**Kick-off: electric rod cylinder for our presses, lifts and test rigs**

Our plants run and repair their own machines. The air and oil cylinders in them cost too much in leaks and stoppages. We want an electric rod cylinder to take over: 400 a year, at a works cost below EUR 2,500 without motor.

**Work**
- Stroke 200 mm; 11.6 kN push and pull; 100 mm/s at full thrust. The machine guides the load sideways.
- 1,000 km of travel at a mean thrust of 7.5 kN.
- Lost motion at the rod below 0.15 mm.

**Motor**
- Our stock servo, with holding brake: 1.5 kW, 4.7 Nm at 3,000 rpm, 100 mm square, 200 mm long.
- Its flange has a 95 mm pilot and four holes for M8 screws on a 115 mm circle; the plain shaft is 19 x 40 mm.

**Fit**
- At most 750 mm between the end pivots, retracted.
- Cross-section within 130 x 260 mm, rod-end mount apart.
- At most 25 kg without motor, so that a fitter with a small hoist can change it.
- ISO 15552 size 80 connections: four M10 on a 72 mm square and a 45 mm centring pilot at each end, M20 x 1.5 rod thread, MP2 rear clevis.
- Mounts for our machine faces: four M10 on 80 x 45 mm at the rod, four M8 on 70 x 24 mm at the rear. The rear pivot swings at least 30 degrees each way.

**Control**
- Signals for both ends of stroke and for home, 24 V DC, on three-pin M8 connectors.
- After an end signal at 100 mm/s, the axis must stop at 1 m/s² before anything touches.

**Surroundings and upkeep**
- Dust and splashing water, IP54.
- Rolling bearings and seals are catalogue types.
- Greasing and routine adjustment are done with the cylinder in its machine.

Processes and suppliers are open.

# The design

## What the stock motor leaves for losses

Full thrust at full speed is 11,600 N × 0.1 m/s = 1.16 kW. The motor gives 4.7 Nm × 314 rad/s = 1.48 kW, so the whole drive must reach 79% efficiency. At 3,000 rpm the rod may advance only 2 mm per motor turn. A 10 mm lead behind a 5:1 reduction does that.

Thrust reverses, so every joint has to carry 11.6 kN both ways.

## Fitting a 200 mm motor into 750 mm

| Choice | Taken | Alternative, at the brief's limits |
|---|---|---|
| Motor position | Beside the body, over a 1:1 belt: 661 mm between pivots | In line: 661 − 62 (belt stage) + 105 (gearhead) + 200 (motor) = 904 mm |
| Reduction | 5:1 planetary stage | 5:1 in the belt: a 19 mm shaft needs about 20 teeth at 5 mm pitch, so the large pulley is 159 mm across, over the 130 mm width |
| Screw | Ball screw, 32 x 10 | Trapezoidal, about 35% efficient: 1.16 / 0.35 = 3.3 kW |
| Screw grade | Rolled, play under 0.1 mm | Ground: less play than the brief needs, at a higher price |
| Body | Extrusion with guide tracks and switch grooves | Round tube with tie rods: needs a separate anti-turn guide and switch rail |
| Housings | Cut from aluminium bar | Die castings: 400 a year must carry the tools |

The cost aim decides the last three rows.

Two 34-tooth pulleys at 130 mm centres take a 430 mm belt (2 × 130 + 34 × 5). The motor then clears the body by 130 − 50 − 47.5 = 32.5 mm.

## Torque from motor to rod

| Stage | Needed at 11.6 kN | Provided |
|---|---|---|
| Screw | 11,600 × 0.01 / (2π × 0.9) = 20.5 Nm | 48 kN dynamic rating |
| Belt | 20.5 / 0.027 m = 760 N | 30 mm wide high-power 5M belt; rated pull to be confirmed with its maker |
| Gear teeth | 4.7 Nm / 3 / 7.2 mm = 218 N a mesh | Hardened teeth, module 0.8 |
| Motor | 20.5 / (0.97 × 0.95 × 5) = 4.45 Nm | 4.7 Nm |

The sun has 18 teeth, the planets 27 and the ring 72: 1 + 72/18 = 5. The teeth are straight, so the ring can be broached; they will run louder than helical ones.

A ball screw runs backwards under load. The motor's brake must hold 11,600 × 0.01 / (2π × 5) = 3.7 Nm. Can your stock brake do so? The brief doesn't say. A broken or slack belt would still drop a lift's load. To stop it, a brake on the screw needs about twice 11,600 × 0.01 / (2π) = 18.5 Nm, and spring-applied brakes of that size are some 150 mm across, over the 130 mm width. Each lift must instead have a catch on the load's guide that grips by itself when the load falls, sized to stop 11.6 kN.

## Carrying the thrust past the body

Two matched 25 x 62 x 17 angular-contact bearings hold the screw in the bearing block. Four M10 x 90 screws run from the clevis through cover and belt case into the heads of the screws that hold the block. With the clevis in use, thrust does not run along the extrusion; in pull, only its tapped rear end carries it, where the block's screws hold. At 20 kN each, these screws clamp with 80 / 11.6 = 6.9 times the thrust. The same screw heads carry the standard M10 mounting threads at both ends.

The rod is a 45 mm tube. Its weakest section lies under the thread undercut, 39.8 over 35 mm: 11,600 / 282 mm² = 41 MPa. The plug's M20 stud carries 11,600 / 246 mm² = 47 MPa at its undercut. Fatigue at both notches is still to be worked out.

The standard fixes the clevis pin at 16 mm. Between bushes and ears it bends to about 5,800 N × 20 mm / 402 mm³ = 290 MPa. That calls for heat-treated 42CrMo4. The load reverses and hard chrome lowers fatigue strength, so the pin's fatigue must be calculated before release.

## Keeping the rod from turning

The rod eye is spherical and gives no hold against rotation. Four acetal sliders on the nut carrier run in tracks at the body's corners. Each takes 20.5 Nm / 4 / 38 mm = 135 N. A 58 mm acetal bush guides the rod in the cap.

## Seven millimetres to stop in

Magnets on the carrier trip switches in the body's grooves, 1 mm past each end of stroke. A third switch gives home, 10 mm out from the retracted end. The buffers lie 7 mm past the ends of stroke, which leaves 6 mm. Stopping takes 0.1² / 2 = 5 mm, plus 0.5 mm for a 5 ms delay.

The leads run along the switch grooves, through slots in the bearing block, to three M8 connectors on the belt case.

## Pieces, materials and processes

| Pieces | Material | Process, and what it asks |
|---|---|---|
| Body | 6063 | Extruded; tracks, grooves and screw cores run full length |
| Cap, bearing block, input housing, motor adapter | 6061 | Turned, milled and drilled from square bar |
| Belt case, cover, drive plate, clevis | 6061 | Milled; pocket corners take a cutter |
| Nut carrier | 7075 | Turned, slots milled |
| Rod tube, rod plug | 304, 303 | Turned; tube ground |
| Sliders, bush, tip guide, plug holder | Acetal | Milled or turned |
| Buffers | TPU | Moulded, no undercut |
| Ring housing | 42CrMo4 | Turned, broached, induction-hardened, seats ground; the bore behind the teeth clears the broach |
| Sun, planets | 16MnCr5 | Hobbed, case-hardened |
| Planet carrier, clamp hub | 42CrMo4 | Turned |
| Pulleys | 6061 | Toothed bar, turned, keyway broached |
| Pivot bolt, clevis pin | 42CrMo4 | Turned, ground; clevis pin hard-chromed |
| Front and rear blocks | C45 | Milled, zinc-plated |

Ball screw, bearings, seals, belt, rod eye, switches and magnets are bought.

## Building it, and mending it in the machine

The bearings go into the block first, then the screw with nut, carrier and sliders. Rod, body and cap follow from the front. The belt case is dowelled on, and the gearhead hangs from it on a drive plate with four slotted fixings. Two screws on top lift the plate to tension the belt. Cover, clevis, mounts and switches come last. The case's joints with block and drive plate, and the tension, cover and clevis screws, are set in sealing compound. So are the gearhead's joints with drive plate and motor adapter, the joint between its two housings and, when the motor is fitted, its flange. The plug over the clamp screw is pulled to clamp the motor's shaft, then pushed back.

The breather in the body's side unscrews. At mid stroke the carrier's grease nipple stands behind it. Plugged ports in the cover let a key reach the plate's screws and a meter reach the belt.

## Check against the brief

- **Stroke:** met, 200 mm plus 7 mm at each end.
- **Thrust and speed:** to be tested. The motor has 0.25 Nm left for seals, sliders and acceleration, on assumed efficiencies; the drag has to be summed first.
- **Life:** to be tested. The screw alone gives (48 / 7.5)³ × 10 km = 2,620 km. Thrust and output bearings are estimated at 3,220 and 3,380 km each; all three together come to about 1,100 km, a thin margin. The ratings are to be confirmed when ordering. The lives of belt, gear teeth and sliders have yet to be worked out.
- **Lost motion:** to be tested. The screw takes up to 0.1 mm, the sliders' 0.32 mm of side play 0.32 × 10 / (2π × 38) = 0.013 mm and the gears about 0.005 mm; belt play is extra, and must fit in the 0.03 mm left.
- **Motor fit:** met, for the 95 mm pilot, four M8 on the 115 mm circle and the 19 x 40 mm shaft.
- **Pivot distance:** met, 661 mm of 750.
- **Cross-section:** met, 117 x 235 mm over the connector holder's screws, within 130 x 260.
- **Mass:** met by estimate, 20 kg, with a range of 18 to 22, under the 25 allowed.
- **ISO 15552:** missed at the front pilot, which is 60 mm because a 45 mm rod passes through it. The screw squares, rod thread and clevis conform, but the rear M10 threads start about 68 mm inside the mounting face, so other mounts there need long screws. Can your front flanges be bored to 60 mm? A 45 mm pilot would need a thinner rod.
- **Machine faces:** met, with four 11 mm holes on 80 x 45 mm and four 9 mm holes on 70 x 24 mm.
- **Rear swing:** met, 36.5 degrees each way for the 30 asked, with angled sockets on the M8 connectors; straight ones can reach the machine's face.
- **Signals and stopping:** signals met, by three 24 V switches on three-pin M8 connectors. Stopping is to be tested: 5.5 mm needed and 6 mm there, and the 0.5 mm left must also cover the setting of the switches. If it can't, the 7 mm must grow.
- **IP54:** to be tested. Left open, the motor adapter's 11 mm clamp-screw hole would let in dust and water; a push-in rubber plug, 11.1 mm across under a 14 mm head, closes it. The belt case has no rubber seal toward the drive plate or the bearing block, nor at the tension, cover and clevis screws. Sealing compound closes these five places, and is renewed where tensioning or a new belt breaks it. The joints from the drive plate through the gearhead to the motor have no rubber seal either; the same compound closes them, and is renewed at the flange with each change of motor.
- **Catalogue bearings and seals:** met, with 25TAF06, 71909, 6806 and HK0810 bearings and bought shaft seals, wiper and O-rings.
- **Upkeep in the machine:** met for the ball nut, the gearhead, belt tension and the pivots. The rod eye and the rear bushes have no grease nipple, so both are lined, grease-free types. The eye is ordered for 11.6 kN both ways; the bushes carry 11,600 / (2 × 16 × 20) = 18 MPa, where such linings take over 100 MPa at a slow swing. The clevis pin is hard-chromed, as rust would wear the dry lining. The screw's bearings keep their first grease: 1,000 km is 100 million turns, or 2,800 h at 600 rpm, where a packing lasts over 5,000 h. A new belt needs the clevis off, so the cylinder must come out.
- **Cost:** not costed; the parts list must be priced against EUR 2,500 before any series order. The extrusion, rolled screw, straight teeth and bar-cut housings serve it.

The rod eye tilts 8.5 degrees with the rod square to its mount, and less as it swings.

A lift's load is still not held if the belt breaks. The catch has to be worked out for each lift's guide, and the model below, the cylinder alone, doesn't have it. I will not release the cylinder for any lift without its catch.

design.py (build123d, millimetres) builds the pieces and their assembly, and ends with product, the parts list, where each made piece names the folder of its shop programs. Its other words: bodies: what moves as one, the first standing still; joins: how the copies of a body hold; joints: a tree, each at 0 in the pose drawn; after: joints that move first; stops: copies that meet at the end of a range; couples: gears, screws, belts and cables; order: each copy with the way it comes from, and how far; show: about six seconds of the product at work; stands: false if it is held, hung or bolted down; mounted: what a wall, door or bench holds; planet: wheels on a carrier; part_of: the larger machine; yearly: how many are made in a year; spec: the ratings, loads, sizes and flows of such a product; turn: leaves its place by turning; tools: tool points with their payload; unit: two parts of one bought reducer or screw; harnesses: wires and cables with their ends, holds and runs, cut to length. Part 1 of 3:

FILE: design.py
"""Electric rod cylinder, size 80: ball screw 32 x 10, 200 stroke, parallel belt stage and 5:1 planetary gearhead.

Pieces on the two long axes are built with z toward the rear, x toward the far side and y up.
"""

from collections import namedtuple
from functools import cache
from math import acos, asin, atan2, cos, degrees, hypot, pi, radians, sin, sqrt, tan

from build123d import *


# A turned shape: where it starts, then its outside and its bore as steps (diameter, up to z, thread pitch, diameter at the end of a cone).
Turned = namedtuple("Turned", "start outside bore edge", defaults=((), 0.5))
Step = namedtuple("Step", "d to pitch end_d", defaults=(0, 0))
# A set of like holes: their mouths, the way out, and "plain", "tapped", "reamed" or "countersunk"; sink is a counterbore, fine a fine pitch.
Holes = namedtuple("Holes", "spots out d depth kind sink sink_depth fine", defaults=("plain", 0, 0, 0))

FORE, AFT, FAR, NEAR, UP, DOWN = (0, 0, -1), (0, 0, 1), (1, 0, 0), (-1, 0, 0), (0, 1, 0), (0, -1, 0)
COARSE = {3: 0.5, 4: 0.7, 5: 0.8, 6: 1.0, 8: 1.25, 10: 1.5, 12: 1.75}
TAP_DRILL = {3: 2.5, 4: 3.3, 5: 4.2, 6: 5.0, 8: 6.8, 10: 8.5, 12: 10.2}
TAP_RUNOUT = 2  # pitches of drilled hole under a thread
REAM_STOCK, REAM_RUNOUT = 0.2, 0.6
SLIP = 0.04  # comes off a pilot or a shaft that slides into place
BEARING_GRIP = 0.01  # k5 seats


def square(half_x, half_y, z, y=0):
    return [(i * half_x, y + j * half_y, z) for i, j in ((1, 1), (-1, 1), (-1, -1), (1, -1))]


def circle(d, count, z, first=0):
    turns = [radians(first + 360 * k / count) for k in range(count)]
    return [(d / 2 * cos(a), d / 2 * sin(a), z) for a in turns]


# ---------------------------------------------------------------- main sizes
BODY, CORNER = 95, 9
HALF = BODY / 2
OVER_CORNERS = 130  # clears the corners of the body's square
STROKE, OVERTRAVEL, LEAD = 200, 7, 10
THRUST = 11600
CENTRES = 130
SCREW_Z, GEAR_Z = HALF, HALF + CENTRES
TIE = 36  # ISO 15552 size 80: M10 on a 72 square
CORD, CORD_GROOVE_W, CORD_GROOVE_DEPTH = 1.5, 2, 1.15  # the housings close metal to metal on O-rings in grooves

CAP_L, BLOCK_L, CASE_L = 52, 63, 47
X_BLOCK = 360
X_PROFILE = CAP_L
PROFILE_L = X_BLOCK - X_PROFILE
X_CASE = X_BLOCK + BLOCK_L
X_COVER = X_CASE + CASE_L

# ---------------------------------------------------------------- body profile
BORE, PILOT, SPIGOT_L = 70, 73, 3
TRACK_W, TRACK_R = 10.4, 41.1
VOID_D, VOID_AT = 7, (41, 25)
BODY_SEAL_W, BODY_SEAL_R = 76, 25  # runs outside the slider tracks and inside the switch grooves
GROOVE_AT, GROOVE_MOUTH = 4.5, 5.8
GROOVE_NECK, GROOVE_LIP, GROOVE_W, GROOVE_DEPTH = 5.2, 1.5, 6.5, 5  # the T-slot of drop-in cylinder switches
LEAD_WAY_W, LEAD_WAY_DEPTH = 3, 8  # a channel under the T-slot, which goes on through the bearing block and into the belt case
GREASE_Y, GREASE_PORT_Z = 13.8, 195
PROFILE = Turned(0, [(OVER_CORNERS, PROFILE_L)], [(PILOT, SPIGOT_L), (BORE, PROFILE_L - SPIGOT_L), (PILOT, PROFILE_L)], 0.3)
PROFILE_HOLES = [Holes(square(TIE, TIE, 0), FORE, 10, 31, "tapped"),
                 Holes(square(TIE, TIE, PROFILE_L), AFT, 10, 24, "tapped")]
GREASE_PORT = Holes([(HALF, GREASE_Y, GREASE_PORT_Z)], FAR, 8, 20, "tapped")
STRIP_L = 306.5
LEAD_STRIP_L, SHORT_STRIP_L, STRIP_GAP = 182, 52, 3  # ahead of and behind the rear switches, with room to set them
STRIP_H, STRIP_WALL, STRIP_BARB, STRIP_RAMP, STRIP_GRIP = 3, 1, 0.35, 0.45, 0.2

# ---------------------------------------------------------------- front cap and bearing block
ROD_D, NOSE_L = 45, 20
WIPER_D, WIPER_FOOT, WIPER_L, WIPER_LAND_D, WIPER_LAND = 53, 4, 7, 51, 1.5
WIPER_Z = WIPER_LAND - NOSE_L
BUSH_D, BUSH_L = 51, 58
BUFFER_D, BUFFER_BORE, BUFFER_L, BEAD_D, BEAD_L = 64, 48, 5, 65.2, 1.5
BUFFER_PROUD = 2  # each buffer lies sunk in its end block, flush with the end of the profile
CAP_FLOOR = CAP_L - BUFFER_L
SLEEVE_HEAD_D, SLEEVE_HEAD_L, SLEEVE_SINK = 16, 45, 17
SOCKET_AF, SOCKET_L = 10, 4
SLEEVE_SCREW = Turned(-35, [(10, -3, 1.5), (7.9, 0), (SLEEVE_HEAD_D, SLEEVE_HEAD_L)])
SLEEVE_THREAD = Holes([(0, 0, SLEEVE_HEAD_L)], AFT, 10, 26, "tapped", 10.2, SOCKET_L + 1)
SIDE_HOLE_Y = 15


def side_holes(z, depth):
    return [Holes([(way[0] * HALF, s * SIDE_HOLE_Y, z) for s in (1, -1)], way, 12, depth, "tapped") for way in (NEAR, FAR)]


# The 60 x 4 pilot centres a front flange; it is wider than ISO 15552's 45, to pass the rod.
CAP = Turned(-NOSE_L, [(58, -4), (60, 0), (OVER_CORNERS, CAP_L), (PILOT - SLIP, CAP_L + SPIGOT_L)],
             [(WIPER_LAND_D, WIPER_Z), (WIPER_D, WIPER_Z + WIPER_FOOT), (ROD_D + 1, CAP_FLOOR - BUSH_L), (BUSH_D, CAP_FLOOR),
              (BEAD_D, CAP_FLOOR + BEAD_L), (BUFFER_D, CAP_L - BUFFER_PROUD), (BORE, CAP_L + SPIGOT_L)])
CAP_TIES = Holes(square(TIE, TIE, 0), FORE, 11, CAP_L, sink=SLEEVE_SINK, sink_depth=SLEEVE_HEAD_L + 0.5)
CAP_SIDES = side_holes(20, 18)
BUSH = Turned(0, [(BUSH_D + 0.1, BUSH_L)], [(ROD_D + 0.3, BUSH_L)])  # pressing in closes the bore by 0.1

JOURNAL_D = 25
THRUST_BEARING = (JOURNAL_D, 62, 17)  # a matched pair, back to back
SCREW_SEAL, SCREW_SEAL_Z = (35, 47, 6), 4.5  # in the retainer, between the bearings and the belt
SCREW_WAY_D, GREASE_GAP = 42, 0.3  # in front, the thrust ring holds their grease in by a narrow gap
BEARING_SEAT_Z = 17
X_BEARINGS = X_BLOCK + BEARING_SEAT_Z
X_LOCKNUT = X_BEARINGS + 2 * THRUST_BEARING[2]
BLOCK = Turned(-SPIGOT_L, [(PILOT - SLIP, 0), (OVER_CORNERS, BLOCK_L)],
               [(BORE, BUFFER_PROUD), (BUFFER_D, BUFFER_L - BEAD_L), (BEAD_D, BUFFER_L), (SCREW_WAY_D, BEARING_SEAT_Z - 2), (50, BEARING_SEAT_Z),
                (THRUST_BEARING[1], 50), (67, 53), (66, BLOCK_L, 1.5)])
BLOCK_TIES = Holes(square(TIE, TIE, BLOCK_L), AFT, 11, BLOCK_L, sink=SLEEVE_SINK, sink_depth=SLEEVE_HEAD_L + 0.5)
BLOCK_SIDES = side_holes(21, 12)
DOWELS_AT, CASE_SCREW_AT = [(39, -20), (-39, 20)], (16, 37)
BLOCK_DOWELS = Holes([(x, y, BLOCK_L) for x, y in DOWELS_AT], AFT, 5, 7, "reamed")
BLOCK_CASE_HOLES = Holes(square(*CASE_SCREW_AT, BLOCK_L), AFT, 6, 15, "tapped")
RETAINER_L = 11.5
RETAINER = Turned(0, [(61.5, 2), (66, RETAINER_L, 1.5)], [(50, 3), (43, SCREW_SEAL_Z), (SCREW_SEAL[1], RETAINER_L)])
RETAINER_HOLES = Holes(circle(57, 4, RETAINER_L), AFT, 3, 4)  # for a pin wrench
LOCKNUT_D, LOCKNUT_L, GRUB_Z, PAD_L = 44, 20, 15.5, 3
LOCKNUT = Turned(0, [(SCREW_SEAL[0], 11), (LOCKNUT_D, LOCKNUT_L)], [(JOURNAL_D, LOCKNUT_L, 1.5)])
LOCKNUT_GRUBS = [Holes([(0, way[1] * LOCKNUT_D / 2, GRUB_Z)], way, 5, 12, "tapped") for way in (UP, DOWN)]
LOCKNUT_HOLES = Holes(circle(35, 2, LOCKNUT_L), AFT, 4, 6)  # for a pin wrench
PAD = Turned(0, [(4, PAD_L)], edge=0.3)
THRUST_RING_L = 6
THRUST_RING = Turned(0, [(SCREW_WAY_D - 2 * GREASE_GAP, 4), (37, THRUST_RING_L)], [(JOURNAL_D + 0.05, THRUST_RING_L)])

# ---------------------------------------------------------------- ball screw, carrier and rod
X_SHOULDER = X_BEARINGS - THRUST_RING_L  # the screw's origin
SCREW_D, SCREW_THREAD_L, TIP_D, TIP_L, SEAT_D = 32, 326, 20, 20, 20
BALL_D, BALL_CIRCLE, RETURN_CIRCLE, BALL_STEP = 7.144, 33.4, 39.5, 26  # 9/32 inch balls
SCREW = Turned(-SCREW_THREAD_L - TIP_L, [(TIP_D - SLIP, -SCREW_THREAD_L), (SCREW_D, 0), (JOURNAL_D + BEARING_GRIP, 37), (22.8, 40),
                                         (JOURNAL_D, 59.5, 1.5), (SEAT_D - 0.02, 84), (16, 97, 1.5)])
SCREW_TIP_HOLE = Holes([(0, 0, SCREW.start)], FORE, 8, 17, "tapped")
KEY_W, KEY_L, KEY_DEPTH, KEY_ROOM, SCREW_KEY_Z = 6, 20, 3.5, 2.8, 72.5  # DIN 6885 A
TIP_GUIDE_D, AIR_GROOVE_D, AIR_GROOVES = 34.6, 8, 4  # play for the drawn bore and for heat
TIP_GUIDE = Turned(0, [(TIP_GUIDE_D, TIP_L)], [(TIP_D, TIP_L)], 1)
AIR_GROOVE_CIRCLE = 38
END_WASHER_L = 3
END_WASHER = Turned(0, [(28, END_WASHER_L)], [(9, END_WASHER_L)], 0.3)

CARRIER_D, CARRIER_L = 68, 94
X_CARRIER = X_BLOCK - OVERTRAVEL - CARRIER_L
NUT_D, NUT_L, NUT_BORE = 54, 75, 34.5
X_NUT = X_CARRIER + CARRIER_L - NUT_L
NUT = Turned(0, [(48, 12, 1.5), (45.6, 15), (NUT_D - SLIP, 67.5), (52, 70.5), (NUT_D - SLIP, NUT_L)], [(NUT_BORE, NUT_L)])
NUT_HOLES = Holes(circle(44, 4, NUT_L, 45), AFT, 5, 4.5)  # for a pin wrench
CIRCUITS_Z = [22 + 1.25 * LEAD * k for k in range(4)]
RETURN_L, RETURN_W, RETURN_SKEW, RETURN_FLOOR = 26, 9, 15, 17.5
CARRIER = Turned(0, [(CARRIER_D, CARRIER_L)], [(42, 17, 1.5), (49, 20), (48, 34, 1.5), (NUT_D, CARRIER_L)])
SLIDER_L, SLIDER_W, SLIDER_H, SLIDER_FLOOR, SLIDER_GRIP = 60, 10, 10, 30.8, 0.08
NIPPLE_Z, NIPPLE_SEAT = 88, 28.9
NUT_LOCK_HOLE = Holes([(CARRIER_D / 2, 0, 26)], FAR, 5, 12, "tapped")  # a brass pad bears on the nut's thread, ahead of the returns
NUT_LOCK_WALL = (CARRIER_D - NUT.outside[0][0]) / 2
MAGNET_D, MAGNET_L = 8, 8  # one to each side of the body, magnetised along the stroke, all north forward
MAGNET_POCKETS = Holes(circle(57, 4, 0), FORE, MAGNET_D + 0.1, 15.5)
NIPPLE_HOLE = Holes([(CARRIER_D / 2, GREASE_Y, NIPPLE_Z)], FAR, 6, 14, "reamed", 7, CARRIER_D / 2 - NIPPLE_SEAT)

X_ROD, COLLAR_L, STUD_L, PLUG_FLATS = -39, 5, 40, 41
ROD_L = X_CARRIER - X_ROD
ROD_BORE, PLUG_PILOT = 35, 38.4
ROD = Turned(0, [(ROD_D, ROD_L), (39.8, ROD_L + 3), (42, ROD_L + 17, 1.5)],
             [(PLUG_PILOT, 12), (38, 28, 1.5), (38.5, 32), (ROD_BORE, ROD_L + 17)], 0.3)
ROD_LOCK_Z, ROD_LOCK_SEAT = 6, 0.3
ROD_LOCK_HOLE = Holes([(0, ROD_D / 2, ROD_LOCK_Z)], UP, 3, 5, "tapped", 7, ROD_LOCK_SEAT)
ROD_FLATS_L, ROD_FLATS_Z = 10, ROD_L - 7  # for a spanner; they stay behind the bush over the stroke
# The M20 x 1.5 x 40 stud is that of ISO 15552 size 80.
PLUG = Turned(-COLLAR_L - STUD_L, [(20, -COLLAR_L - 3, 1.5), (17.7, -COLLAR_L), (44, 0), (PLUG_PILOT - SLIP, 11), (35.7, 14), (38, 28, 1.5)])

# ---------------------------------------------------------------- front pivot
EYE_L, EYE_HEAD_D, EYE_HEAD_W, EYE_BALL_D, EYE_BALL_W, EYE_BORE = 77, 50, 18, 34.9, 25, 20  # ISO 12240-4 series K
EYE_COLLAR_D, EYE_COLLAR_L, EYE_SHANK_D, EYE_NECK_D, EYE_FLATS, EYE_THREAD_L = 34, 10, 27.5, 26, 30, 33
X_EYE, EYE_LEAN, BLOCK_SWING = -140, 37, 9
EYE_SWING, EYE_TILT = 87, 8.5  # each way, from the rod square to the blocks' soles
FRONT_L, FRONT_MID, FRONT_FOOT, FRONT_T, FRONT_ROOT = 100, 60, 20, 20, 1
FRONT_TOP, FRONT_SOLE = 18, EYE_HEAD_D / 2 + 3  # from the bolt: the eye's head swings clear of the face that the soles stand on
FRONT_BOLT_HOLE = Holes([(0, 0, FRONT_T)], AFT, EYE_BORE, FRONT_T, "reamed")
FRONT_FOOT_HOLES = Holes([(s * 40, FRONT_SOLE - FRONT_FOOT, FRONT_T / 2) for s in (1, -1)], DOWN, 11, FRONT_FOOT)
FRONT_PIN_HOLE = Holes([(-22, 0, FRONT_T)], AFT, 2, 6, "reamed")
BOLT_STANDS, BOLT_COLLAR_D, BOLT_HEAD_H, BOLT_AF, BOLT_CORNERS, BOLT_BEVEL, PIVOT_NUT_H = 9, 23, 12.5, 30, 35, 1.7, 16
BOLT_SHANK_D, BOLT_GRIP, BOLT_TOP = EYE_BORE - 0.02, EYE_BALL_W + 2 * FRONT_T, BOLT_STANDS + BOLT_HEAD_H
# A fitted bolt: its collar and nut clamp the ball between the blocks, and all three bear on its ground shank
PIVOT_BOLT = Turned(-BOLT_GRIP - PIVOT_NUT_H - 1,
                    [(20, 1 - BOLT_GRIP, 1.5), (17.7, 4 - BOLT_GRIP), (BOLT_SHANK_D, 0), (BOLT_COLLAR_D, BOLT_STANDS),
                     (BOLT_AF - 1, BOLT_STANDS + BOLT_BEVEL, 0, BOLT_CORNERS), (BOLT_CORNERS, BOLT_TOP - BOLT_BEVEL, 0, BOLT_CORNERS),
                     (BOLT_CORNERS, BOLT_TOP, 0, BOLT_AF - 1)], edge=0.3)

# ---------------------------------------------------------------- belt case
CASE_H, CASE_FLOOR, CASE_ROOF = 235, 8, 8
CASE_TOP = CASE_H - HALF
POCKET_W, BAY_W, BAY_H, BAY_R = 66, 85, 74, 8.5
WINDOW_W, WINDOW_LOW, WINDOW_HIGH, WINDOW_R, CASE_BORE = 60, CENTRES - 34, CENTRES + 45.5, 3.5, 56
CLAMP_AT, CLAMP_TRAVEL, CLAMP_SLOT, PLATE_WASHER = (36, 26), 6, 6.6, (6.4, 12, 1.6)
TENSION_X, TENSION_Z = 13.5, 32
CASE_TIES = Holes(square(TIE, TIE, CASE_L), AFT, 11, CASE_L)  # the clevis screws pass through to the sleeve screws
CASE_SCREW_HOLES = Holes(square(*CASE_SCREW_AT, CASE_L), AFT, 6.6, CASE_L, sink=11, sink_depth=CASE_L - CASE_FLOOR + 0.5)
CASE_DOWELS = Holes([(x, y, 0) for x, y in DOWELS_AT], FORE, 5, 6, "reamed")
CASE_LEAD_WAY_L = 18
CASE_TENSION_HOLES = Holes([(s * TENSION_X, CASE_TOP, TENSION_Z) for s in (1, -1)], UP, 4.5, CASE_ROOF, sink=7.5, sink_depth=4.2)
WALL_X = 39
CASE_COVER_DOWELS = Holes(circle(2 * WALL_X, 2, CASE_L), AFT, 5, 7, "reamed")
COVER_SEAL_INSET = 2.5
COVER_SCREWS_AT = [(s * WALL_X, y) for s in (1, -1) for y in (75, 179)]
CASE_COVER_HOLES = Holes([(x, y, CASE_L) for x, y in COVER_SCREWS_AT], AFT, 4, 12, "tapped")
COVER_T, COVER_PAD, COVER_BLEND = 6, 15, 4
CLEVIS_PILOT, CLEVIS_PILOT_L = 45, 3  # ISO 15552 size 80
COVER_SPIGOT, COVER_SPIGOT_L = CLEVIS_PILOT - 0.1, CLEVIS_PILOT_L - 0.5
COVER_TIES = Holes(square(TIE, TIE, COVER_PAD), AFT, 11, COVER_PAD)
COVER_DOWELS = Holes(circle(2 * WALL_X, 2, 0), FORE, 5, 6, "reamed")
# Plugged ports, through which a key reaches the plate screws and a tension meter the belt's span
COVER_KEY_PORTS = Holes(square(*CLAMP_AT, COVER_T, CENTRES), AFT, 12, COVER_T, "tapped", fine=1.5)
COVER_BELT_PORT = Holes([(22, CENTRES / 2, COVER_T)], AFT, 20, COVER_T, "tapped", fine=1.5)
COVER_HOLES = Holes([(x, y, COVER_T) for x, y in COVER_SCREWS_AT], AFT, 4.5, COVER_T, "countersunk", 9)

PLATE_W, PLATE_L, PLATE_BEVEL = 94, 19, 1
X_PLATE = X_CASE - PLATE_L
GEAR_PILOT, GEAR_PILOT_L, GEAR_BOLT_CIRCLE, SHAFT_D = 80, 16, 100, 22  # output face of a 90 mm gearhead
TENSION_W, TENSION_H, TENSION_L, TENSION_Y, TENSION_BOLT_X = 55, 11, 38, 38.5, 22.5
PLATE = Turned(0, [(OVER_CORNERS, PLATE_L)], [(GEAR_PILOT, GEAR_PILOT_L + 0.5), (50, PLATE_L)])
PLATE_GEAR_HOLES = Holes(circle(GEAR_BOLT_CIRCLE, 4, 0, 45), FORE, 6, PLATE_L, "tapped")
PLATE_CLAMP_HOLES = Holes(square(*CLAMP_AT, 0), FORE, 6, PLATE_L, "tapped")
PLATE_TENSION_HOLES = Holes([(s * TENSION_BOLT_X, TENSION_Y, 0) for s in (1, -1)], FORE, 6, PLATE_L, "tapped")
TENSION_BOLT_HOLES = Holes(circle(2 * TENSION_BOLT_X, 2, TENSION_L), AFT, 6.6, TENSION_L)
TENSION_LIFT_HOLES = Holes([(s * TENSION_X, TENSION_H / 2, TENSION_Z) for s in (1, -1)], UP, 4, TENSION_H, "tapped")

# HTD 5M
BELT_PITCH, BELT_W, BELT_BACK, PULLEY_TEETH, PULLEY_W = 5, 30, 1.7, 34, 32
PULLEY_D = BELT_PITCH * PULLEY_TEETH / pi - 1.14
TOOTH_CIRCLE, GAP_R, BELT_TOOTH_R = PULLEY_D - 1.2, 1.6, 1.49
X_TEETH, X_SCREW_PULLEY, X_DRIVE_PULLEY = 434, X_LOCKNUT + LOCKNUT_L, 421
HUB_D, FLANGE_D, FLANGE_T, FLANGE_CIRCLE = 34, 60, 1.5, 41
SCREW_PULLEY_SEAT, DRIVE_PULLEY_SEAT, DRIVE_HUB_L = 25, 37, X_TEETH - X_DRIVE_PULLEY
OVER_TEETH, SCREW_HUB_L, DRIVE_PULLEY_L = 56, X_TEETH - X_SCREW_PULLEY, 47
PULLEY_WASHER = (17, 30, 3)
SCREW_PULLEY = Turned(0, [(HUB_D, SCREW_HUB_L), (OVER_TEETH, SCREW_HUB_L + PULLEY_W)], [(SEAT_D, SCREW_PULLEY_SEAT), (38, SCREW_HUB_L + PULLEY_W)])
DRIVE_PULLEY = Turned(0, [(HUB_D, DRIVE_HUB_L), (OVER_TEETH, DRIVE_HUB_L + PULLEY_W), (HUB_D, DRIVE_PULLEY_L)],
                      [(SHAFT_D, DRIVE_PULLEY_SEAT), (30, DRIVE_PULLEY_L)])
FLANGE_HOLES = [Holes(circle(FLANGE_CIRCLE, 3, DRIVE_HUB_L, 30), FORE, 3, 8, "tapped"),
                Holes(circle(FLANGE_CIRCLE, 3, DRIVE_HUB_L + PULLEY_W, 30), AFT, 3, 8, "tapped")]

# ---------------------------------------------------------------- gearhead
GEAR_W, GEAR_CORNER, HOUSING_L, GEAR_FLANGE, INPUT_L, ADAPTER_L = 90, 5, 53, 12, 20, 32
GEAR_WAIST_D = 104
RATING_L, RATING_W, RATING_T, RATING_CORNER, RATING_Z = 31, 26, 0.5, 1, 31
X_HOUSING = X_PLATE - HOUSING_L
X_INPUT = X_HOUSING - INPUT_L
X_ADAPTER = X_INPUT - ADAPTER_L
MODULE, SUN_TEETH, PLANET_TEETH, PLANETS, BACKLASH = 0.8, 18, 27, 3, 0.016
RING_TEETH = SUN_TEETH + 2 * PLANET_TEETH
RATIO = 1 + RING_TEETH / SUN_TEETH
PLANET_CIRCLE = MODULE * (SUN_TEETH + PLANET_TEETH)
REGISTER, REGISTER_L, RING_TIP, RING_W = 62, 3, 56.2, 14
REGISTER_PLAY = 0.01  # H6/h6: it centres the sun in the ring
OUTPUT_BEARING, OUTPUT_SEAT_Z = (45, 68, 12), 32
INPUT_BEARING, INPUT_SEAT_Z = (30, 42, 7), 3
OUTPUT_SEAL, INPUT_SEAL, INPUT_SEAL_Z = (35, 47, 6), (20, 40, 6), 20.5
SCALLOP_R, SCALLOP_AT, LIP_L, LIP_NOTCH = 22, 65.5, 6, 12
STACK_CIRCLE, STACK_TURN, ADAPTER_BORE = 78, 22.5, 66
INPUT_END = INPUT_L + REGISTER_L - 0.5
HOUSING = Turned(0, [(GEAR_WAIST_D, HOUSING_L - GEAR_FLANGE), (118, HOUSING_L), (GEAR_PILOT - SLIP, HOUSING_L + GEAR_PILOT_L)],
                 [(REGISTER, REGISTER_L), (RING_TIP, REGISTER_L + RING_W), (63, OUTPUT_SEAT_Z), (OUTPUT_BEARING[1], 55), (71, 58),
                  (70, HOUSING_L + GEAR_PILOT_L, 1.5)], 0.3)
HOUSING_BOLT_HOLES = Holes(circle(GEAR_BOLT_CIRCLE, 4, HOUSING_L - GEAR_FLANGE, 45), FORE, 6.6, GEAR_FLANGE)
HOUSING_STACK_HOLES = Holes(circle(STACK_CIRCLE, 4, 0, STACK_TURN), FORE, 5, 9, "tapped")
X_OUTPUT_BEARINGS = X_HOUSING + OUTPUT_SEAT_Z
X_SEAL_RING = X_OUTPUT_BEARINGS + 2 * OUTPUT_BEARING[2]
SEAL_RING_L = 13
SEAL_RING = Turned(0, [(67, 2), (70, SEAL_RING_L, 1.5)], [(62, 5.5), (43, 7), (OUTPUT_SEAL[1], SEAL_RING_L)], 0.3)
SEAL_RING_HOLES = Holes(circle(58, 2, SEAL_RING_L), AFT, 4, 4)  # for a pin wrench
CARRIER_NUT_L = 5
CARRIER_NUT = Turned(0, [(52, 1), (57, CARRIER_NUT_L)], [(44, CARRIER_NUT_L, 1)], 0.3)
CARRIER_NUT_HOLES = Holes(circle(50.5, 2, CARRIER_NUT_L), AFT, 3, 2.5)  # for a pin wrench
X_SPIDER = X_HOUSING + REGISTER_L + RING_W
SPIDER_L, SPIDER_KEY_Z = 89, 75
SPIDER = Turned(0, [(54, 14), (51, 15), (45 + BEARING_GRIP, 37), (42.5, 39), (44, 44, 1), (OUTPUT_SEAL[0], 53), (SHAFT_D - 0.02, SPIDER_L)])
SPIDER_PIN_HOLES = Holes(circle(PLANET_CIRCLE, PLANETS, 0), FORE, 7, 11.5, "reamed")
SPIDER_END_HOLE = Holes([(0, 0, SPIDER_L)], AFT, 8, 16, "tapped")
PIN_RACE_D, NEEDLE_PLAY = 8, 0.02  # an h5 raceway, and the play that a pressed-in HK0810 has on it
NEEDLE_CUP, SHIM = (PIN_RACE_D + NEEDLE_PLAY, 12, 10), (8.1, 14, 0.5)
PLANET_W, PLANET_BORE, PIN_RACE = 13, 11.97, 14.2
X_PLANET = X_SPIDER - (PIN_RACE + PLANET_W) / 2
PLANET = Turned(0, [(MODULE * (PLANET_TEETH + 2), PLANET_W)], [(PLANET_BORE, PLANET_W)], 0.3)
PLANET_PIN = Turned(-16, [(13, -PIN_RACE), (PIN_RACE_D, 0), (7.03, 11)], edge=0.25)
SUN_SHANK, SUN_W = 12, 14.5
SUN = Turned(-SUN_SHANK, [(10.04, 0), (MODULE * (SUN_TEETH + 2), SUN_W)], edge=0.3)
BEARING_CAP_D, BEARING_CAP_L, BEARING_CAP_GAP = 61, 7.5, 0.2  # the gap lets the cap's nose clamp the outer ring
BEARING_CAP = Turned(-BEARING_CAP_L, [(BEARING_CAP_D, 0), (INPUT_BEARING[1] - 0.1, INPUT_SEAT_Z)], [(45, -2.3), (38, INPUT_SEAT_Z)], 0.3)
BEARING_CAP_HOLES = Holes(circle(53, 4, -BEARING_CAP_L, 60), FORE, 4.5, BEARING_CAP_L)
INPUT = Turned(-2, [(ADAPTER_BORE - SLIP, 0), (126, 4), (126, INPUT_L, 0, GEAR_WAIST_D), (REGISTER - REGISTER_PLAY, INPUT_END)],
               [(BEARING_CAP_D + 1, BEARING_CAP_GAP), (INPUT_BEARING[1], 10), (38, INPUT_SEAL_Z - INPUT_SEAL[2]),
                (INPUT_SEAL[1], INPUT_SEAL_Z), (54, INPUT_END)], 0.3)
INPUT_CAP_HOLES = Holes([(x, y, BEARING_CAP_GAP) for x, y, _ in BEARING_CAP_HOLES.spots], FORE, 4, 10, "tapped")
INPUT_STACK_HOLES = Holes(circle(STACK_CIRCLE, 4, 0, STACK_TURN), FORE, 5.5, INPUT_L, sink=9.5, sink_depth=7)
INPUT_ADAPTER_HOLES = Holes(circle(STACK_CIRCLE, 4, 0, -STACK_TURN), FORE, 5, 12, "tapped")
FILL_Z = 9
INPUT_FILL_HOLES = [Holes([(way[0] * GEAR_W / 2, way[1] * GEAR_W / 2, FILL_Z)], way, 8, 18, "tapped") for way in (UP, NEAR)]
INPUT_FILL_WAYS = Holes(circle(50, 4, INPUT_SEAL_Z)[1:3], AFT, 3, INPUT_SEAL_Z - FILL_Z)
X_HUB, CLAMP_D, CLAMP_BORE, CLAMP_HUB_L, CLAMP_BORE_L = 312, 40, 22, 41, 28
CLAMP_HUB = Turned(0, [(CLAMP_D, 16), (33, 22), (30 + BEARING_GRIP, 29), (28.6, 30.6), (30, 33), (INPUT_SEAL[0], CLAMP_HUB_L)],
                   [(CLAMP_BORE, CLAMP_BORE_L), (10, CLAMP_HUB_L)], 0.3)
HUB_CLIP = (28.6, 35.1, 1.5)  # has no lugs, so that it passes between hub and housing
SLIT, SLIT_SAW, CROSS_SLIT_Z, CLAMP_SCREW_X, CLAMP_SCREW_Z, CLAMP_SEAT = 1.5, 50, 12.5, -15, 6.5, 5
CLAMP_HEAD_HOLE = Holes([(CLAMP_SCREW_X, CLAMP_D / 2, CLAMP_SCREW_Z)], UP, 5.5, CLAMP_D / 2, sink=9, sink_depth=CLAMP_D / 2 - CLAMP_SEAT)
CLAMP_THREAD = Holes([(CLAMP_SCREW_X, -SLIT / 2, CLAMP_SCREW_Z)], UP, 5, 16, "tapped")
BALANCE_HOLE = Holes([(CLAMP_D / 2, -2, 8)], FAR, 13, 7)  # offsets the slits and the clamp screw's seat
MOTOR_SHAFT, MOTOR_PILOT, MOTOR_CIRCLE = 19, 95, 115  # IEC 60072 flange FF115
SLEEVE = Turned(0, [(CLAMP_BORE - 0.02, CLAMP_BORE_L)], [(MOTOR_SHAFT, CLAMP_BORE_L)], 0.3)
ADAPTER_W, ADAPTER_CORNER, ADAPTER_RECESS = 102, 6, 9
ADAPTER = Turned(0, [(142, ADAPTER_L)], [(MOTOR_PILOT, ADAPTER_RECESS), (ADAPTER_BORE, ADAPTER_L)])
ADAPTER_MOTOR_HOLES = Holes(circle(MOTOR_CIRCLE, 4, 0, 45), FORE, 8, 18, "tapped")
ADAPTER_STACK_HOLES = Holes(circle(STACK_CIRCLE, 4, ADAPTER_RECESS, -STACK_TURN), FORE, 5.5, ADAPTER_L - ADAPTER_RECESS, sink=9.5, sink_depth=7)
ADAPTER_KEY_HOLE = Holes([(CLAMP_SCREW_X, ADAPTER_W / 2, X_HUB + CLAMP_SCREW_Z - X_ADAPTER)], UP, 11, 27)

# ---------------------------------------------------------------- rear pivot, ISO 15552 MP2 size 80
X_CLEVIS = X_COVER + COVER_PAD
CLEVIS_BASE, CLEVIS_REACH, CLEVIS_GAP, CLEVIS_ACROSS, EAR_R, PIN_D, EAR_ROOT = 14, 36, 50, 90, 16, 16, 2
X_PIN = X_CLEVIS + CLEVIS_REACH
CLEVIS_TIES = Holes(square(TIE, TIE, CLEVIS_BASE), AFT, 11, CLEVIS_BASE, sink=17, sink_depth=8)
CLIP_RECESS = 3
CLEVIS_PIN_HOLE = Holes([(0, -CLEVIS_ACROSS / 2, CLEVIS_REACH)], DOWN, PIN_D, CLEVIS_ACROSS, "reamed", 25, CLIP_RECESS)
PIN_GRIP = CLEVIS_ACROSS - CLIP_RECESS + 0.2
CLEVIS_PIN = Turned(-CLEVIS_ACROSS - 1, [(PIN_D - SLIP, -PIN_GRIP - 1.1), (15.2, -PIN_GRIP), (PIN_D - SLIP, 0), (20, 2.5)])
REAR_W, REAR_H, REAR_FOOT, REAR_REACH, REAR_BLEND = 90, 49.6, 17, 23, 3
REAR_BUSH = (16, 18, 20)
REAR_BORE = Holes([(0, 0, REAR_H / 2)], AFT, REAR_BUSH[1], REAR_H, "reamed")
REAR_FOOT_HOLES = Holes([(REAR_REACH - REAR_FOOT, y, z) for y, z, _ in square(35, 12, 0)], NEAR, 9, REAR_FOOT, sink=15, sink_depth=8.6)  # for ISO 4762 M8
FOOT_CORNER = (REAR_REACH - REAR_FOOT, REAR_W / 2)
REAR_SWING = round(degrees(atan2(*FOOT_CORNER) + asin((CLEVIS_REACH - CLEVIS_BASE) / hypot(*FOOT_CORNER))) - 0.05, 1)

# ---------------------------------------------------------------- switches and their plugs
SWITCH_L, SWITCH_W, SWITCH_H, SWITCH_NOSE, LEAD_D = 30, 5, 4.6, 5, 2.6  # it senses SWITCH_NOSE behind its tip
SWITCH_REACH = 8  # a magnet gives the 2.8 mT that trip a switch within this reach, and nowhere else
LIMIT, HOME = 1, 10  # the rest of the overtravel stops 100 mm/s at 1 m/s2, after 5 ms of delay
X_MAGNET = X_CARRIER + MAGNET_POCKETS.depth - MAGNET_L / 2
SWITCH_Y = HALF - GROOVE_DEPTH + SWITCH_H / 2
SWITCHES = [("Front limit", X_MAGNET - STROKE - LIMIT - SWITCH_REACH, GROOVE_AT), ("Rear limit", X_MAGNET + LIMIT + SWITCH_REACH, GROOVE_AT),
            ("Home", X_MAGNET - HOME - SWITCH_REACH, -GROOVE_AT)]
HOLDER_W, HOLDER_H, HOLDER_L, HOLDER_Z, HOLDER_SCREW_Y = 54, 15, 8, 42, 22.5  # on the belt case, behind the side mounting face
M8_PLUG_D, M8_PLUG_BACK, M8_PLUG_L, M8_PLUG_AT, PANEL_NUT_H = 8, 12, 32, (0, 14, -14), 3
X_M8_PLUG = X_CASE + HOLDER_Z - HOLDER_L / 2 - M8_PLUG_BACK
HOLDER_PLUG_HOLES = Holes([(HOLDER_H / 2, y, -HOLDER_L / 2) for y in M8_PLUG_AT], FORE, M8_PLUG_D + 0.2, HOLDER_L)
HOLDER_SCREW_HOLES = Holes([(HOLDER_H, s * HOLDER_SCREW_Y, 0) for s in (1, -1)], FAR, 3.4, HOLDER_H)
CASE_HOLDER_HOLES = Holes([(HALF, s * HOLDER_SCREW_Y, HOLDER_Z) for s in (1, -1)], FAR, 3, 7, "tapped")


# ================================================================ features
DOWNWARD = (Align.CENTER, Align.CENTER, Align.MAX)
UPWARD = (Align.CENTER, Align.CENTER, Align.MIN)


def spans(start, steps):
    """Each step with the z at which it begins."""
    steps = [Step(*s) for s in steps]
    return list(zip([start] + [s.to for s in steps], steps))


def contour(start, steps, edge, side):
    """(r, z) along an outside (side 1) or a bore (side -1), with a lead-in on each edge that faces an end."""
    parts, points = spans(start, steps), []
    heights = [side * s.d / 2 for _, s in parts]
    for k, (z, s) in enumerate(parts):
        size = 0.7 * s.pitch if s.pitch and side > 0 else edge * bool(s.d)
        lead, tail = (max(0, min([size] + [heights[k] - h for h in others])) for others in (heights[:k], heights[k + 1:]))
        lead, tail = (c if c > 0.1 and not s.end_d else 0 for c in (lead, tail))
        r0, r1 = s.d / 2, (s.end_d or s.d) / 2
        points += [(r0 - side * lead, z), (r0, z + lead), (r1, s.to - tail), (r1 - side * tail, s.to)]
    return list(dict.fromkeys((round(r, 4), round(z, 4)) for r, z in points))


def half_section(points):
    with BuildSketch(Plane.XZ) as sketch:
        Polygon(*points, align=None)
    return sketch.sketch


def section(shape):
    outside = contour(shape.start, shape.outside, shape.edge, 1)
    bore = contour(shape.start, shape.bore or [(0, outside[-1][1])], shape.edge, -1)
    return half_section(outside + bore[::-1])


def mouths(holes, below=0):
    return [Plane(spot, z_dir=holes.out).offset(-below).location for spot in holes.spots]


def seats(holes):
    """Where the heads of the screws in these holes bear."""
    return mouths(holes, holes.sink_depth)


def tapping(holes):
    """Tap drill and pitch."""
    return (holes.d - holes.fine, holes.fine) if holes.fine else (TAP_DRILL[holes.d], COARSE[holes.d])


def drill(*sets):
    for holes in sets:
        with Locations(*mouths(holes)):
            Cylinder(holes.d / 2, holes.depth, align=DOWNWARD, mode=Mode.SUBTRACT)
            if holes.kind == "tapped":
                core, pitch = tapping(holes)
                Cylinder(core / 2, holes.depth + TAP_RUNOUT * pitch, align=DOWNWARD, mode=Mode.SUBTRACT)
            if holes.kind == "reamed":
                Cylinder((holes.d - REAM_STOCK) / 2, holes.depth + REAM_RUNOUT, align=DOWNWARD, mode=Mode.SUBTRACT)
            if holes.kind == "countersunk":
                Cone(0, holes.sink / 2, holes.sink / 2, align=DOWNWARD, mode=Mode.SUBTRACT)
            elif holes.sink:
                Cylinder(holes.sink / 2, holes.sink_depth, align=DOWNWARD, mode=Mode.SUBTRACT)


def square_bar(width=BODY, corner=CORNER):
    with BuildSketch() as sketch:
        RectangleRounded(width, width, corner)
    return sketch.sketch


def cord_groove(line, z):
    with BuildSketch(Plane.XY.offset(z)) as sketch:
        for side, mode in ((1, Mode.ADD), (-1, Mode.SUBTRACT)):
            add(Face(line.wire().offset_2d(side * CORD_GROOVE_W / 2)), mode=mode)
    return sketch.sketch


def lead_ways(length):
    """Two slots in the far side, in line with the profile's grooves."""
    with BuildSketch(Plane((HALF - LEAD_WAY_DEPTH, 0, length / 2), x_dir=AFT, z_dir=FAR)) as sketch:
        with GridLocations(0, 2 * GROOVE_AT, 1, 2):
            SlotCenterToCenter(length, LEAD_WAY_W)
    return sketch.sketch


def key_seat(shaft_d, z):
    with BuildSketch(Plane((0, shaft_d / 2 - KEY_DEPTH, z), x_dir=AFT, z_dir=UP)) as sketch:
        SlotOverall(KEY_L, KEY_W)
    return sketch.sketch


def keyway(bore):
    with BuildSketch() as sketch:
        Rectangle(KEY_W, bore / 2 + KEY_ROOM, align=(Align.CENTER, Align.MIN))
    return sketch.sketch


def involute_teeth(teeth, root_d, tip_d, backlash):
    """20 degree teeth, the first on +x."""
    pitch_r, pressure = MODULE * teeth / 2, radians(20)
    base_r = pitch_r * cos(pressure)

    def flank(r, side):
        roll = acos(min(1, base_r / r))
        half = (pi * MODULE / 2 - backlash) / (2 * pitch_r) + tan(pressure) - pressure - tan(roll) + roll
        return r * cos(half), side * r * sin(half)

    foot = max(base_r, root_d / 2 - 0.1)
    radii = (foot, (foot + tip_d / 2) / 2, tip_d / 2)
    with BuildSketch() as tooth:
        with BuildLine():
            for side in (-1, 1):
                ThreePointArc(*[flank(r, side) for r in radii])
            Line(flank(tip_d / 2, 1), flank(tip_d / 2, -1))
            Polyline(flank(foot, 1), flank(root_d / 2 - MODULE, 1), flank(root_d / 2 - MODULE, -1), flank(foot, -1))
        make_face()
    with BuildSketch() as sketch:
        Circle(root_d / 2)
        with PolarLocations(0, teeth):
            add(tooth.sketch)
    return sketch.sketch


def spur_teeth(teeth):
    return involute_teeth(teeth, MODULE * (teeth - 2.5), MODULE * (teeth + 2.2), BACKLASH)


def ring_gaps():
    return involute_teeth(RING_TEETH, RING_TIP - 0.2, MODULE * (RING_TEETH + 2.5), -BACKLASH)


@cache
def pulley_bar():
    with BuildSketch() as sketch:
        Circle(PULLEY_D / 2)
        with PolarLocations(TOOTH_CIRCLE / 2, PULLEY_TEETH):
            Circle(GAP_R, mode=Mode.SUBTRACT)
        fillet(sketch.vertices(), 0.45)
    return sketch.sketch


def turned_piece(shape, *holes):
    with BuildPart() as piece:
        revolve(section(shape), Axis.Z)
        drill(*holes)
    return piece.part


def square_piece(shape, bar, *holes):
    with BuildPart() as piece:
        revolve(section(shape), Axis.Z)
        extrude(bar, amount=BODY, both=True, mode=Mode.INTERSECT)
        drill(*holes)
    return piece.part


# ================================================================ cylinder
def profile_section():
    with BuildSketch() as side:
        for s in (1, -1):
            with Locations((HALF, s * GROOVE_AT)):
                Rectangle(4 * GROOVE_LIP, GROOVE_NECK)
                RectangleRounded(2 * LEAD_WAY_DEPTH, LEAD_WAY_W, 1)
                RegularPolygon(GROOVE_MOUTH / 2, 4)  # bevels the lips as a seat for the strip
            with Locations((HALF - (GROOVE_DEPTH + GROOVE_LIP) / 2, s * GROOVE_AT)):
                RectangleRounded(GROOVE_DEPTH - GROOVE_LIP, GROOVE_W, 0.4)
            with Locations((VOID_AT[0], s * VOID_AT[1])):
                Circle(VOID_D / 2)
        with Locations((TIE, TIE)):
            Circle(TAP_DRILL[10] / 2)
    with BuildSketch() as sketch:
        RectangleRounded(BODY, BODY, CORNER)
        Circle(BORE / 2, mode=Mode.SUBTRACT)
        for angle in (45, -45):
            RectangleRounded(2 * TRACK_R, TRACK_W, 0.4, rotation=angle, mode=Mode.SUBTRACT)
        with PolarLocations(0, 4):
            add(side.sketch, mode=Mode.SUBTRACT)
    return sketch.sketch


def make_body_profile():
    with BuildPart() as piece:
        extrude(profile_section(), amount=PROFILE_L)
        revolve(section(PROFILE), Axis.Z, mode=Mode.INTERSECT)
        drill(*PROFILE_HOLES, GREASE_PORT)
    return piece.part


def strip_section():
    """A soft channel whose back sits on the groove's bevelled lips, while its legs press on them and catch below, ramped both ways; its face lies on x = 0."""
    mouth, edge = GROOVE_MOUTH / 2, (GROOVE_NECK + STRIP_GRIP) / 2
    leg = [(0, mouth), (edge - mouth, edge), (-GROOVE_LIP, edge), (-GROOVE_LIP - STRIP_RAMP, GROOVE_NECK / 2 + STRIP_BARB),
           (-STRIP_H, edge - STRIP_GRIP), (-STRIP_H, edge - STRIP_WALL), (-STRIP_WALL, edge - STRIP_WALL)]
    with BuildSketch() as sketch:
        Polygon(*leg, *[(x, -y) for x, y in leg[::-1]], align=None)
    return sketch.sketch


def make_groove_strip(length=STRIP_L):
    with BuildPart() as piece:
        extrude(strip_section(), amount=length)
    return piece.part


def make_lead_strip():
    return make_groove_strip(LEAD_STRIP_L)


def make_short_lead_strip():
    return make_groove_strip(SHORT_STRIP_L)


def body_seal_line():
    return square_bar(BODY_SEAL_W, BODY_SEAL_R)


def make_front_cap():
    with BuildPart() as piece:
        add(square_piece(CAP, square_bar(), CAP_TIES, *CAP_SIDES))
        extrude(cord_groove(body_seal_line(), CAP_L), amount=-CORD_GROOVE_DEPTH, mode=Mode.SUBTRACT)
    return piece.part


def make_bearing_block():
    with BuildPart() as piece:
        add(square_piece(BLOCK, square_bar(), BLOCK_TIES, *BLOCK_SIDES, BLOCK_DOWELS, BLOCK_CASE_HOLES))
        extrude(cord_groove(body_seal_line(), 0), amount=CORD_GROOVE_DEPTH, mode=Mode.SUBTRACT)
        extrude(lead_ways(BLOCK_L), amount=LEAD_WAY_DEPTH, mode=Mode.SUBTRACT)
    return piece.part


def make_sleeve_screw():
    """Holds an end block, and offers the M10 mounting thread in its head."""
    with BuildPart() as piece:
        revolve(section(SLEEVE_SCREW), Axis.Z)
        drill(SLEEVE_THREAD)
        with BuildSketch(Plane.XY.offset(SLEEVE_HEAD_L)):
            RegularPolygon(SOCKET_AF / 2, 6, major_radius=False)
        extrude(amount=-SOCKET_L, mode=Mode.SUBTRACT)
    return piece.part


def make_rod_bush():
    return turned_piece(BUSH)


def make_buffer():
    """Its bead snaps into an end block; the front one also shuts the rod bush in."""
    bead, outer, inner = BEAD_D / 2, BUFFER_D / 2, BUFFER_BORE / 2
    with BuildPart() as piece:
        revolve(half_section([(inner, 0), (bead, 0), (bead - 0.03, BEAD_L - 0.2), (outer, BEAD_L - 0.1), (outer - 0.1, BUFFER_L - BUFFER_PROUD),
                              (outer - 1, BUFFER_L), (inner + 1, BUFFER_L)]), Axis.Z)
    return piece.part


def make_bearing_retainer():
    return turned_piece(RETAINER, RETAINER_HOLES)


def make_bearing_locknut():
    return turned_piece(LOCKNUT, LOCKNUT_HOLES, *LOCKNUT_GRUBS)


def make_lock_pad():
    return turned_piece(PAD)


def make_thrust_ring():
    return turned_piece(THRUST_RING)


def make_end_washer():
    return turned_piece(END_WASHER)


def make_tip_guide():
    with BuildPart() as piece:
        revolve(section(TIP_GUIDE), Axis.Z)
        with PolarLocations(AIR_GROOVE_CIRCLE / 2, AIR_GROOVES):
            Cylinder(AIR_GROOVE_D / 2, TIP_L, align=UPWARD, mode=Mode.SUBTRACT)
    return piece.part


SLIDER_SEATS = [Rot(0, 0, a) * Plane((SLIDER_FLOOR, 0, CARRIER_L / 2), x_dir=AFT, z_dir=FAR).location for a in (45, 135, 225, 315)]


def make_nut_carrier():
    with BuildPart() as piece:
        revolve(section(CARRIER), Axis.Z)
        with BuildSketch(*SLIDER_SEATS):
            SlotOverall(SLIDER_L, SLIDER_W)
        extrude(amount=SLIDER_H, mode=Mode.SUBTRACT)
        drill(MAGNET_POCKETS, NIPPLE_HOLE, NUT_LOCK_HOLE)
    return piece.part


def slider_outline():
    with BuildSketch() as sketch:
        SlotOverall(SLIDER_L + SLIDER_GRIP, SLIDER_W + SLIDER_GRIP)
    return sketch.sketch


def make_slider():
    with BuildPart() as piece:
        extrude(slider_outline(), amount=SLIDER_H)
        chamfer(piece.edges().filter_by(Plane.XY), 0.4)
    return piece.part


def make_rod_tube():
    with BuildPart() as piece:
        revolve(section(ROD), Axis.Z)
        with Locations(*circle(ROD_D, 2, ROD_FLATS_Z, 90)):
            Box(ROD_D, ROD_D - PLUG_FLATS, ROD_FLATS_L, mode=Mode.SUBTRACT)
        drill(ROD_LOCK_HOLE)
    return piece.part


def make_rod_plug():
    with BuildPart() as piece:
        revolve(section(PLUG), Axis.Z)
        with GridLocations(0, PLUG_FLATS + COLLAR_L, 1, 2):
            Box(ROD_D, COLLAR_L, COLLAR_L, align=DOWNWARD, mode=Mode.SUBTRACT)
    return piece.part


def make_front_block():
    with BuildPart() as piece:
        with BuildSketch() as outline:
            with Locations((0, FRONT_SOLE)):
                Rectangle(FRONT_MID, FRONT_SOLE + FRONT_TOP, align=(Align.CENTER, Align.MAX))
                Rectangle(FRONT_L, FRONT_FOOT, align=(Align.CENTER, Align.MAX))
            fillet(outline.vertices().sort_by_distance((0, 0, 0))[:2], FRONT_ROOT)
        extrude(amount=FRONT_T)
        drill(FRONT_BOLT_HOLE, FRONT_FOOT_HOLES, FRONT_PIN_HOLE)
    return piece.part


def make_pivot_bolt():
    return square_piece(PIVOT_BOLT, hex_socket(BOLT_AF, 0))


def make_plug_holder():
    with BuildPart() as piece:
        Box(HOLDER_H, HOLDER_W, HOLDER_L, align=(Align.MIN, Align.CENTER, Align.CENTER))
        drill(HOLDER_PLUG_HOLES, HOLDER_SCREW_HOLES)
    return piece.part


# ================================================================ belt stage
def case_outline(inset=0):
    with BuildSketch() as sketch:
        with Locations((0, CASE_H / 2 - HALF)):
            RectangleRounded(BODY - 2 * inset, CASE_H - 2 * inset, CORNER - inset)
    return sketch.sketch


def case_pocket():
    with BuildSketch() as sketch:
        Rectangle(POCKET_W, CASE_TOP - CASE_ROOF, align=(Align.CENTER, Align.MIN))
        fillet(sketch.vertices().group_by(Axis.Y)[-1], CORNER)
        Circle(POCKET_W / 2)
        with Locations((0, CENTRES)):
            RectangleRounded(BAY_W, BAY_H, BAY_R)
    return sketch.sketch


def case_window():
    with BuildSketch() as sketch:
        with Locations((0, WINDOW_LOW)):
            RectangleRounded(WINDOW_W, WINDOW_HIGH - WINDOW_LOW, WINDOW_R, align=(Align.CENTER, Align.MIN))
    return sketch.sketch


def case_slots():
    with BuildSketch() as sketch:
        with Locations(*square(*CLAMP_AT, 0, CENTRES)):
            SlotCenterToCenter(CLAMP_TRAVEL, CLAMP_SLOT, rotation=90)
    return sketch.sketch

def make_belt_case():
    with BuildPart() as piece:
        extrude(case_outline(), amount=CASE_L)
        extrude(Plane.XY.offset(CASE_FLOOR) * case_pocket(), amount=CASE_L, mode=Mode.SUBTRACT)
        extrude(case_window(), amount=CASE_FLOOR, mode=Mode.SUBTRACT)
        extrude(case_slots(), amount=CASE_FLOOR, mode=Mode.SUBTRACT)
        Cylinder(CASE_BORE / 2, CASE_FLOOR, align=UPWARD, mode=Mode.SUBTRACT)
        extrude(cord_groove(case_outline(COVER_SEAL_INSET), CASE_L), amount=-CORD_GROOVE_DEPTH, mode=Mode.SUBTRACT)
        extrude(lead_ways(CASE_LEAD_WAY_L), amount=LEAD_WAY_DEPTH, mode=Mode.SUBTRACT)
        drill(CASE_TIES, CASE_SCREW_HOLES, CASE_DOWELS, CASE_TENSION_HOLES, CASE_COVER_HOLES, CASE_COVER_DOWELS, CASE_HOLDER_HOLES)
    return piece.part


def make_belt_cover():
    with BuildPart() as piece:
        extrude(case_outline(), amount=COVER_PAD)
        with BuildSketch(Plane.YZ):
            with Locations((HALF, COVER_T)):
                RectangleRounded(CASE_H, 2 * COVER_PAD, COVER_BLEND, align=(Align.MIN, Align.MIN))
        extrude(amount=BODY, both=True, mode=Mode.SUBTRACT)
        with BuildSketch(Plane.XY.offset(COVER_PAD)):
            Circle(COVER_SPIGOT / 2)
        extrude(amount=COVER_SPIGOT_L)
        chamfer(piece.edges().group_by(Axis.Z)[-1], 0.3)
        drill(COVER_TIES, COVER_HOLES, COVER_DOWELS, COVER_KEY_PORTS, COVER_BELT_PORT)
    return piece.part


def make_drive_plate():
    with BuildPart() as piece:
        add(square_piece(PLATE, square_bar(PLATE_W), PLATE_GEAR_HOLES, PLATE_CLAMP_HOLES, PLATE_TENSION_HOLES))
        chamfer(piece.faces().sort_by(Axis.Z)[0].outer_wire().edges(), PLATE_BEVEL)
    return piece.part


def make_tension_block():
    with BuildPart() as piece:
        Box(TENSION_W, TENSION_H, TENSION_L, align=UPWARD)
        drill(TENSION_BOLT_HOLES, TENSION_LIFT_HOLES)
    return piece.part


def pulley(shape, *holes):
    with BuildPart() as piece:
        extrude(pulley_bar(), amount=2 * PULLEY_W)
        revolve(section(shape), Axis.Z, mode=Mode.INTERSECT)
        extrude(keyway(shape.bore[0][0]), amount=2 * PULLEY_W, mode=Mode.SUBTRACT)
        drill(*holes)
    return piece.part


def make_screw_pulley():
    return pulley(SCREW_PULLEY)


def make_drive_pulley():
    return pulley(DRIVE_PULLEY, *FLANGE_HOLES)


def flange_outline():
    with BuildSketch() as sketch:
        Circle(FLANGE_D / 2)
        Circle(HUB_D / 2 + 0.15, mode=Mode.SUBTRACT)
        with Locations(*[spot[:2] for spot in FLANGE_HOLES[0].spots]):
            Circle(1.7, mode=Mode.SUBTRACT)
    return sketch.sketch


def make_pulley_flange():
    with BuildPart() as piece:
        extrude(flange_outline(), amount=FLANGE_T)
    return piece.part


# ================================================================ rear pivot
def make_rear_clevis():
    with BuildPart() as piece:
        with BuildSketch(Plane.XZ) as side:
            Rectangle(BODY, CLEVIS_BASE, align=(Align.CENTER, Align.MIN))
            Rectangle(2 * EAR_R, CLEVIS_REACH, align=(Align.CENTER, Align.MIN))
            fillet(side.vertices().sort_by_distance((0, CLEVIS_BASE, 0))[:2], EAR_ROOT)
            with Locations((0, CLEVIS_REACH)):
                Circle(EAR_R)
        extrude(amount=HALF, both=True)
        extrude(square_bar(), amount=BODY, mode=Mode.INTERSECT)
        with BuildSketch(Plane.XY.offset(CLEVIS_BASE)):
            Rectangle(BODY, BODY)
            Rectangle(BODY, CLEVIS_ACROSS, mode=Mode.SUBTRACT)
            Rectangle(BODY, CLEVIS_GAP)
        extrude(amount=BODY, mode=Mode.SUBTRACT)
        Cylinder(CLEVIS_PILOT / 2, CLEVIS_PILOT_L, align=UPWARD, mode=Mode.SUBTRACT)
        drill(CLEVIS_TIES, CLEVIS_PIN_HOLE)
    return piece.part


def make_clevis_pin():
    return turned_piece(CLEVIS_PIN)


def rear_block_outline():
    with BuildSketch() as sketch:
        Rectangle(REAR_REACH, 2 * EAR_R, align=(Align.MIN, Align.CENTER))
        with Locations((REAR_REACH, 0)):
            Rectangle(REAR_FOOT, REAR_W, align=(Align.MAX, Align.CENTER))
        fillet(sketch.vertices().sort_by_distance((REAR_REACH - REAR_FOOT, 0, 0))[:2], REAR_BLEND)
        Circle(EAR_R)
    return sketch.sketch


def make_rear_block():
    with BuildPart() as piece:
        extrude(rear_block_outline(), amount=REAR_H / 2, both=True)
        drill(REAR_BORE, REAR_FOOT_HOLES)
    return piece.part


# ================================================================ gearhead
def make_ring_housing():
    with BuildPart() as piece:
        revolve(section(HOUSING), Axis.Z)
        extrude(square_bar(GEAR_W, GEAR_CORNER), amount=GEAR_W, mode=Mode.INTERSECT)
        with BuildSketch(Plane.XY.offset(LIP_L)):
            with PolarLocations(SCALLOP_AT, 4, 45):
                Circle(SCALLOP_R)
        extrude(amount=HOUSING_L - GEAR_FLANGE - LIP_L, mode=Mode.SUBTRACT)
        with BuildSketch():
            with PolarLocations((GEAR_BOLT_CIRCLE + LIP_NOTCH) / 2, 4, 45):
                SlotCenterToCenter(LIP_NOTCH, LIP_NOTCH)
        extrude(amount=LIP_L, mode=Mode.SUBTRACT)
        drill(HOUSING_BOLT_HOLES, HOUSING_STACK_HOLES)
        extrude(ring_gaps(), amount=OUTPUT_SEAT_Z, dir=AFT, mode=Mode.SUBTRACT)
    return piece.part


def rating_outline():
    with BuildSketch() as sketch:
        RectangleRounded(RATING_L, RATING_W, RATING_CORNER)
    return sketch.sketch


def make_rating_plate():
    with BuildPart() as piece:
        extrude(rating_outline(), amount=RATING_T)
    return piece.part


def make_planet_carrier():
    with BuildPart() as piece:
        revolve(section(SPIDER), Axis.Z)
        extrude(key_seat(SHAFT_D, SPIDER_KEY_Z), amount=KEY_W, mode=Mode.SUBTRACT)
        drill(SPIDER_PIN_HOLES, SPIDER_END_HOLE)
    return piece.part


def gear(shape, teeth):
    with BuildPart() as piece:
        revolve(section(shape), Axis.Z)
        extrude(spur_teeth(teeth), amount=2 * RING_W, both=True, mode=Mode.INTERSECT)
    return piece.part


def make_planet():
    return gear(PLANET, PLANET_TEETH)


def make_sun():
    return gear(SUN, SUN_TEETH)


def make_planet_pin():
    return turned_piece(PLANET_PIN)


def make_carrier_nut():
    return turned_piece(CARRIER_NUT, CARRIER_NUT_HOLES)


def make_seal_ring():
    return turned_piece(SEAL_RING, SEAL_RING_HOLES)


def make_input_housing():
    return square_piece(INPUT, square_bar(GEAR_W, GEAR_CORNER), INPUT_STACK_HOLES, INPUT_ADAPTER_HOLES, INPUT_CAP_HOLES, *INPUT_FILL_HOLES,
                        INPUT_FILL_WAYS)


def make_bearing_cap():
    return turned_piece(BEARING_CAP, BEARING_CAP_HOLES)
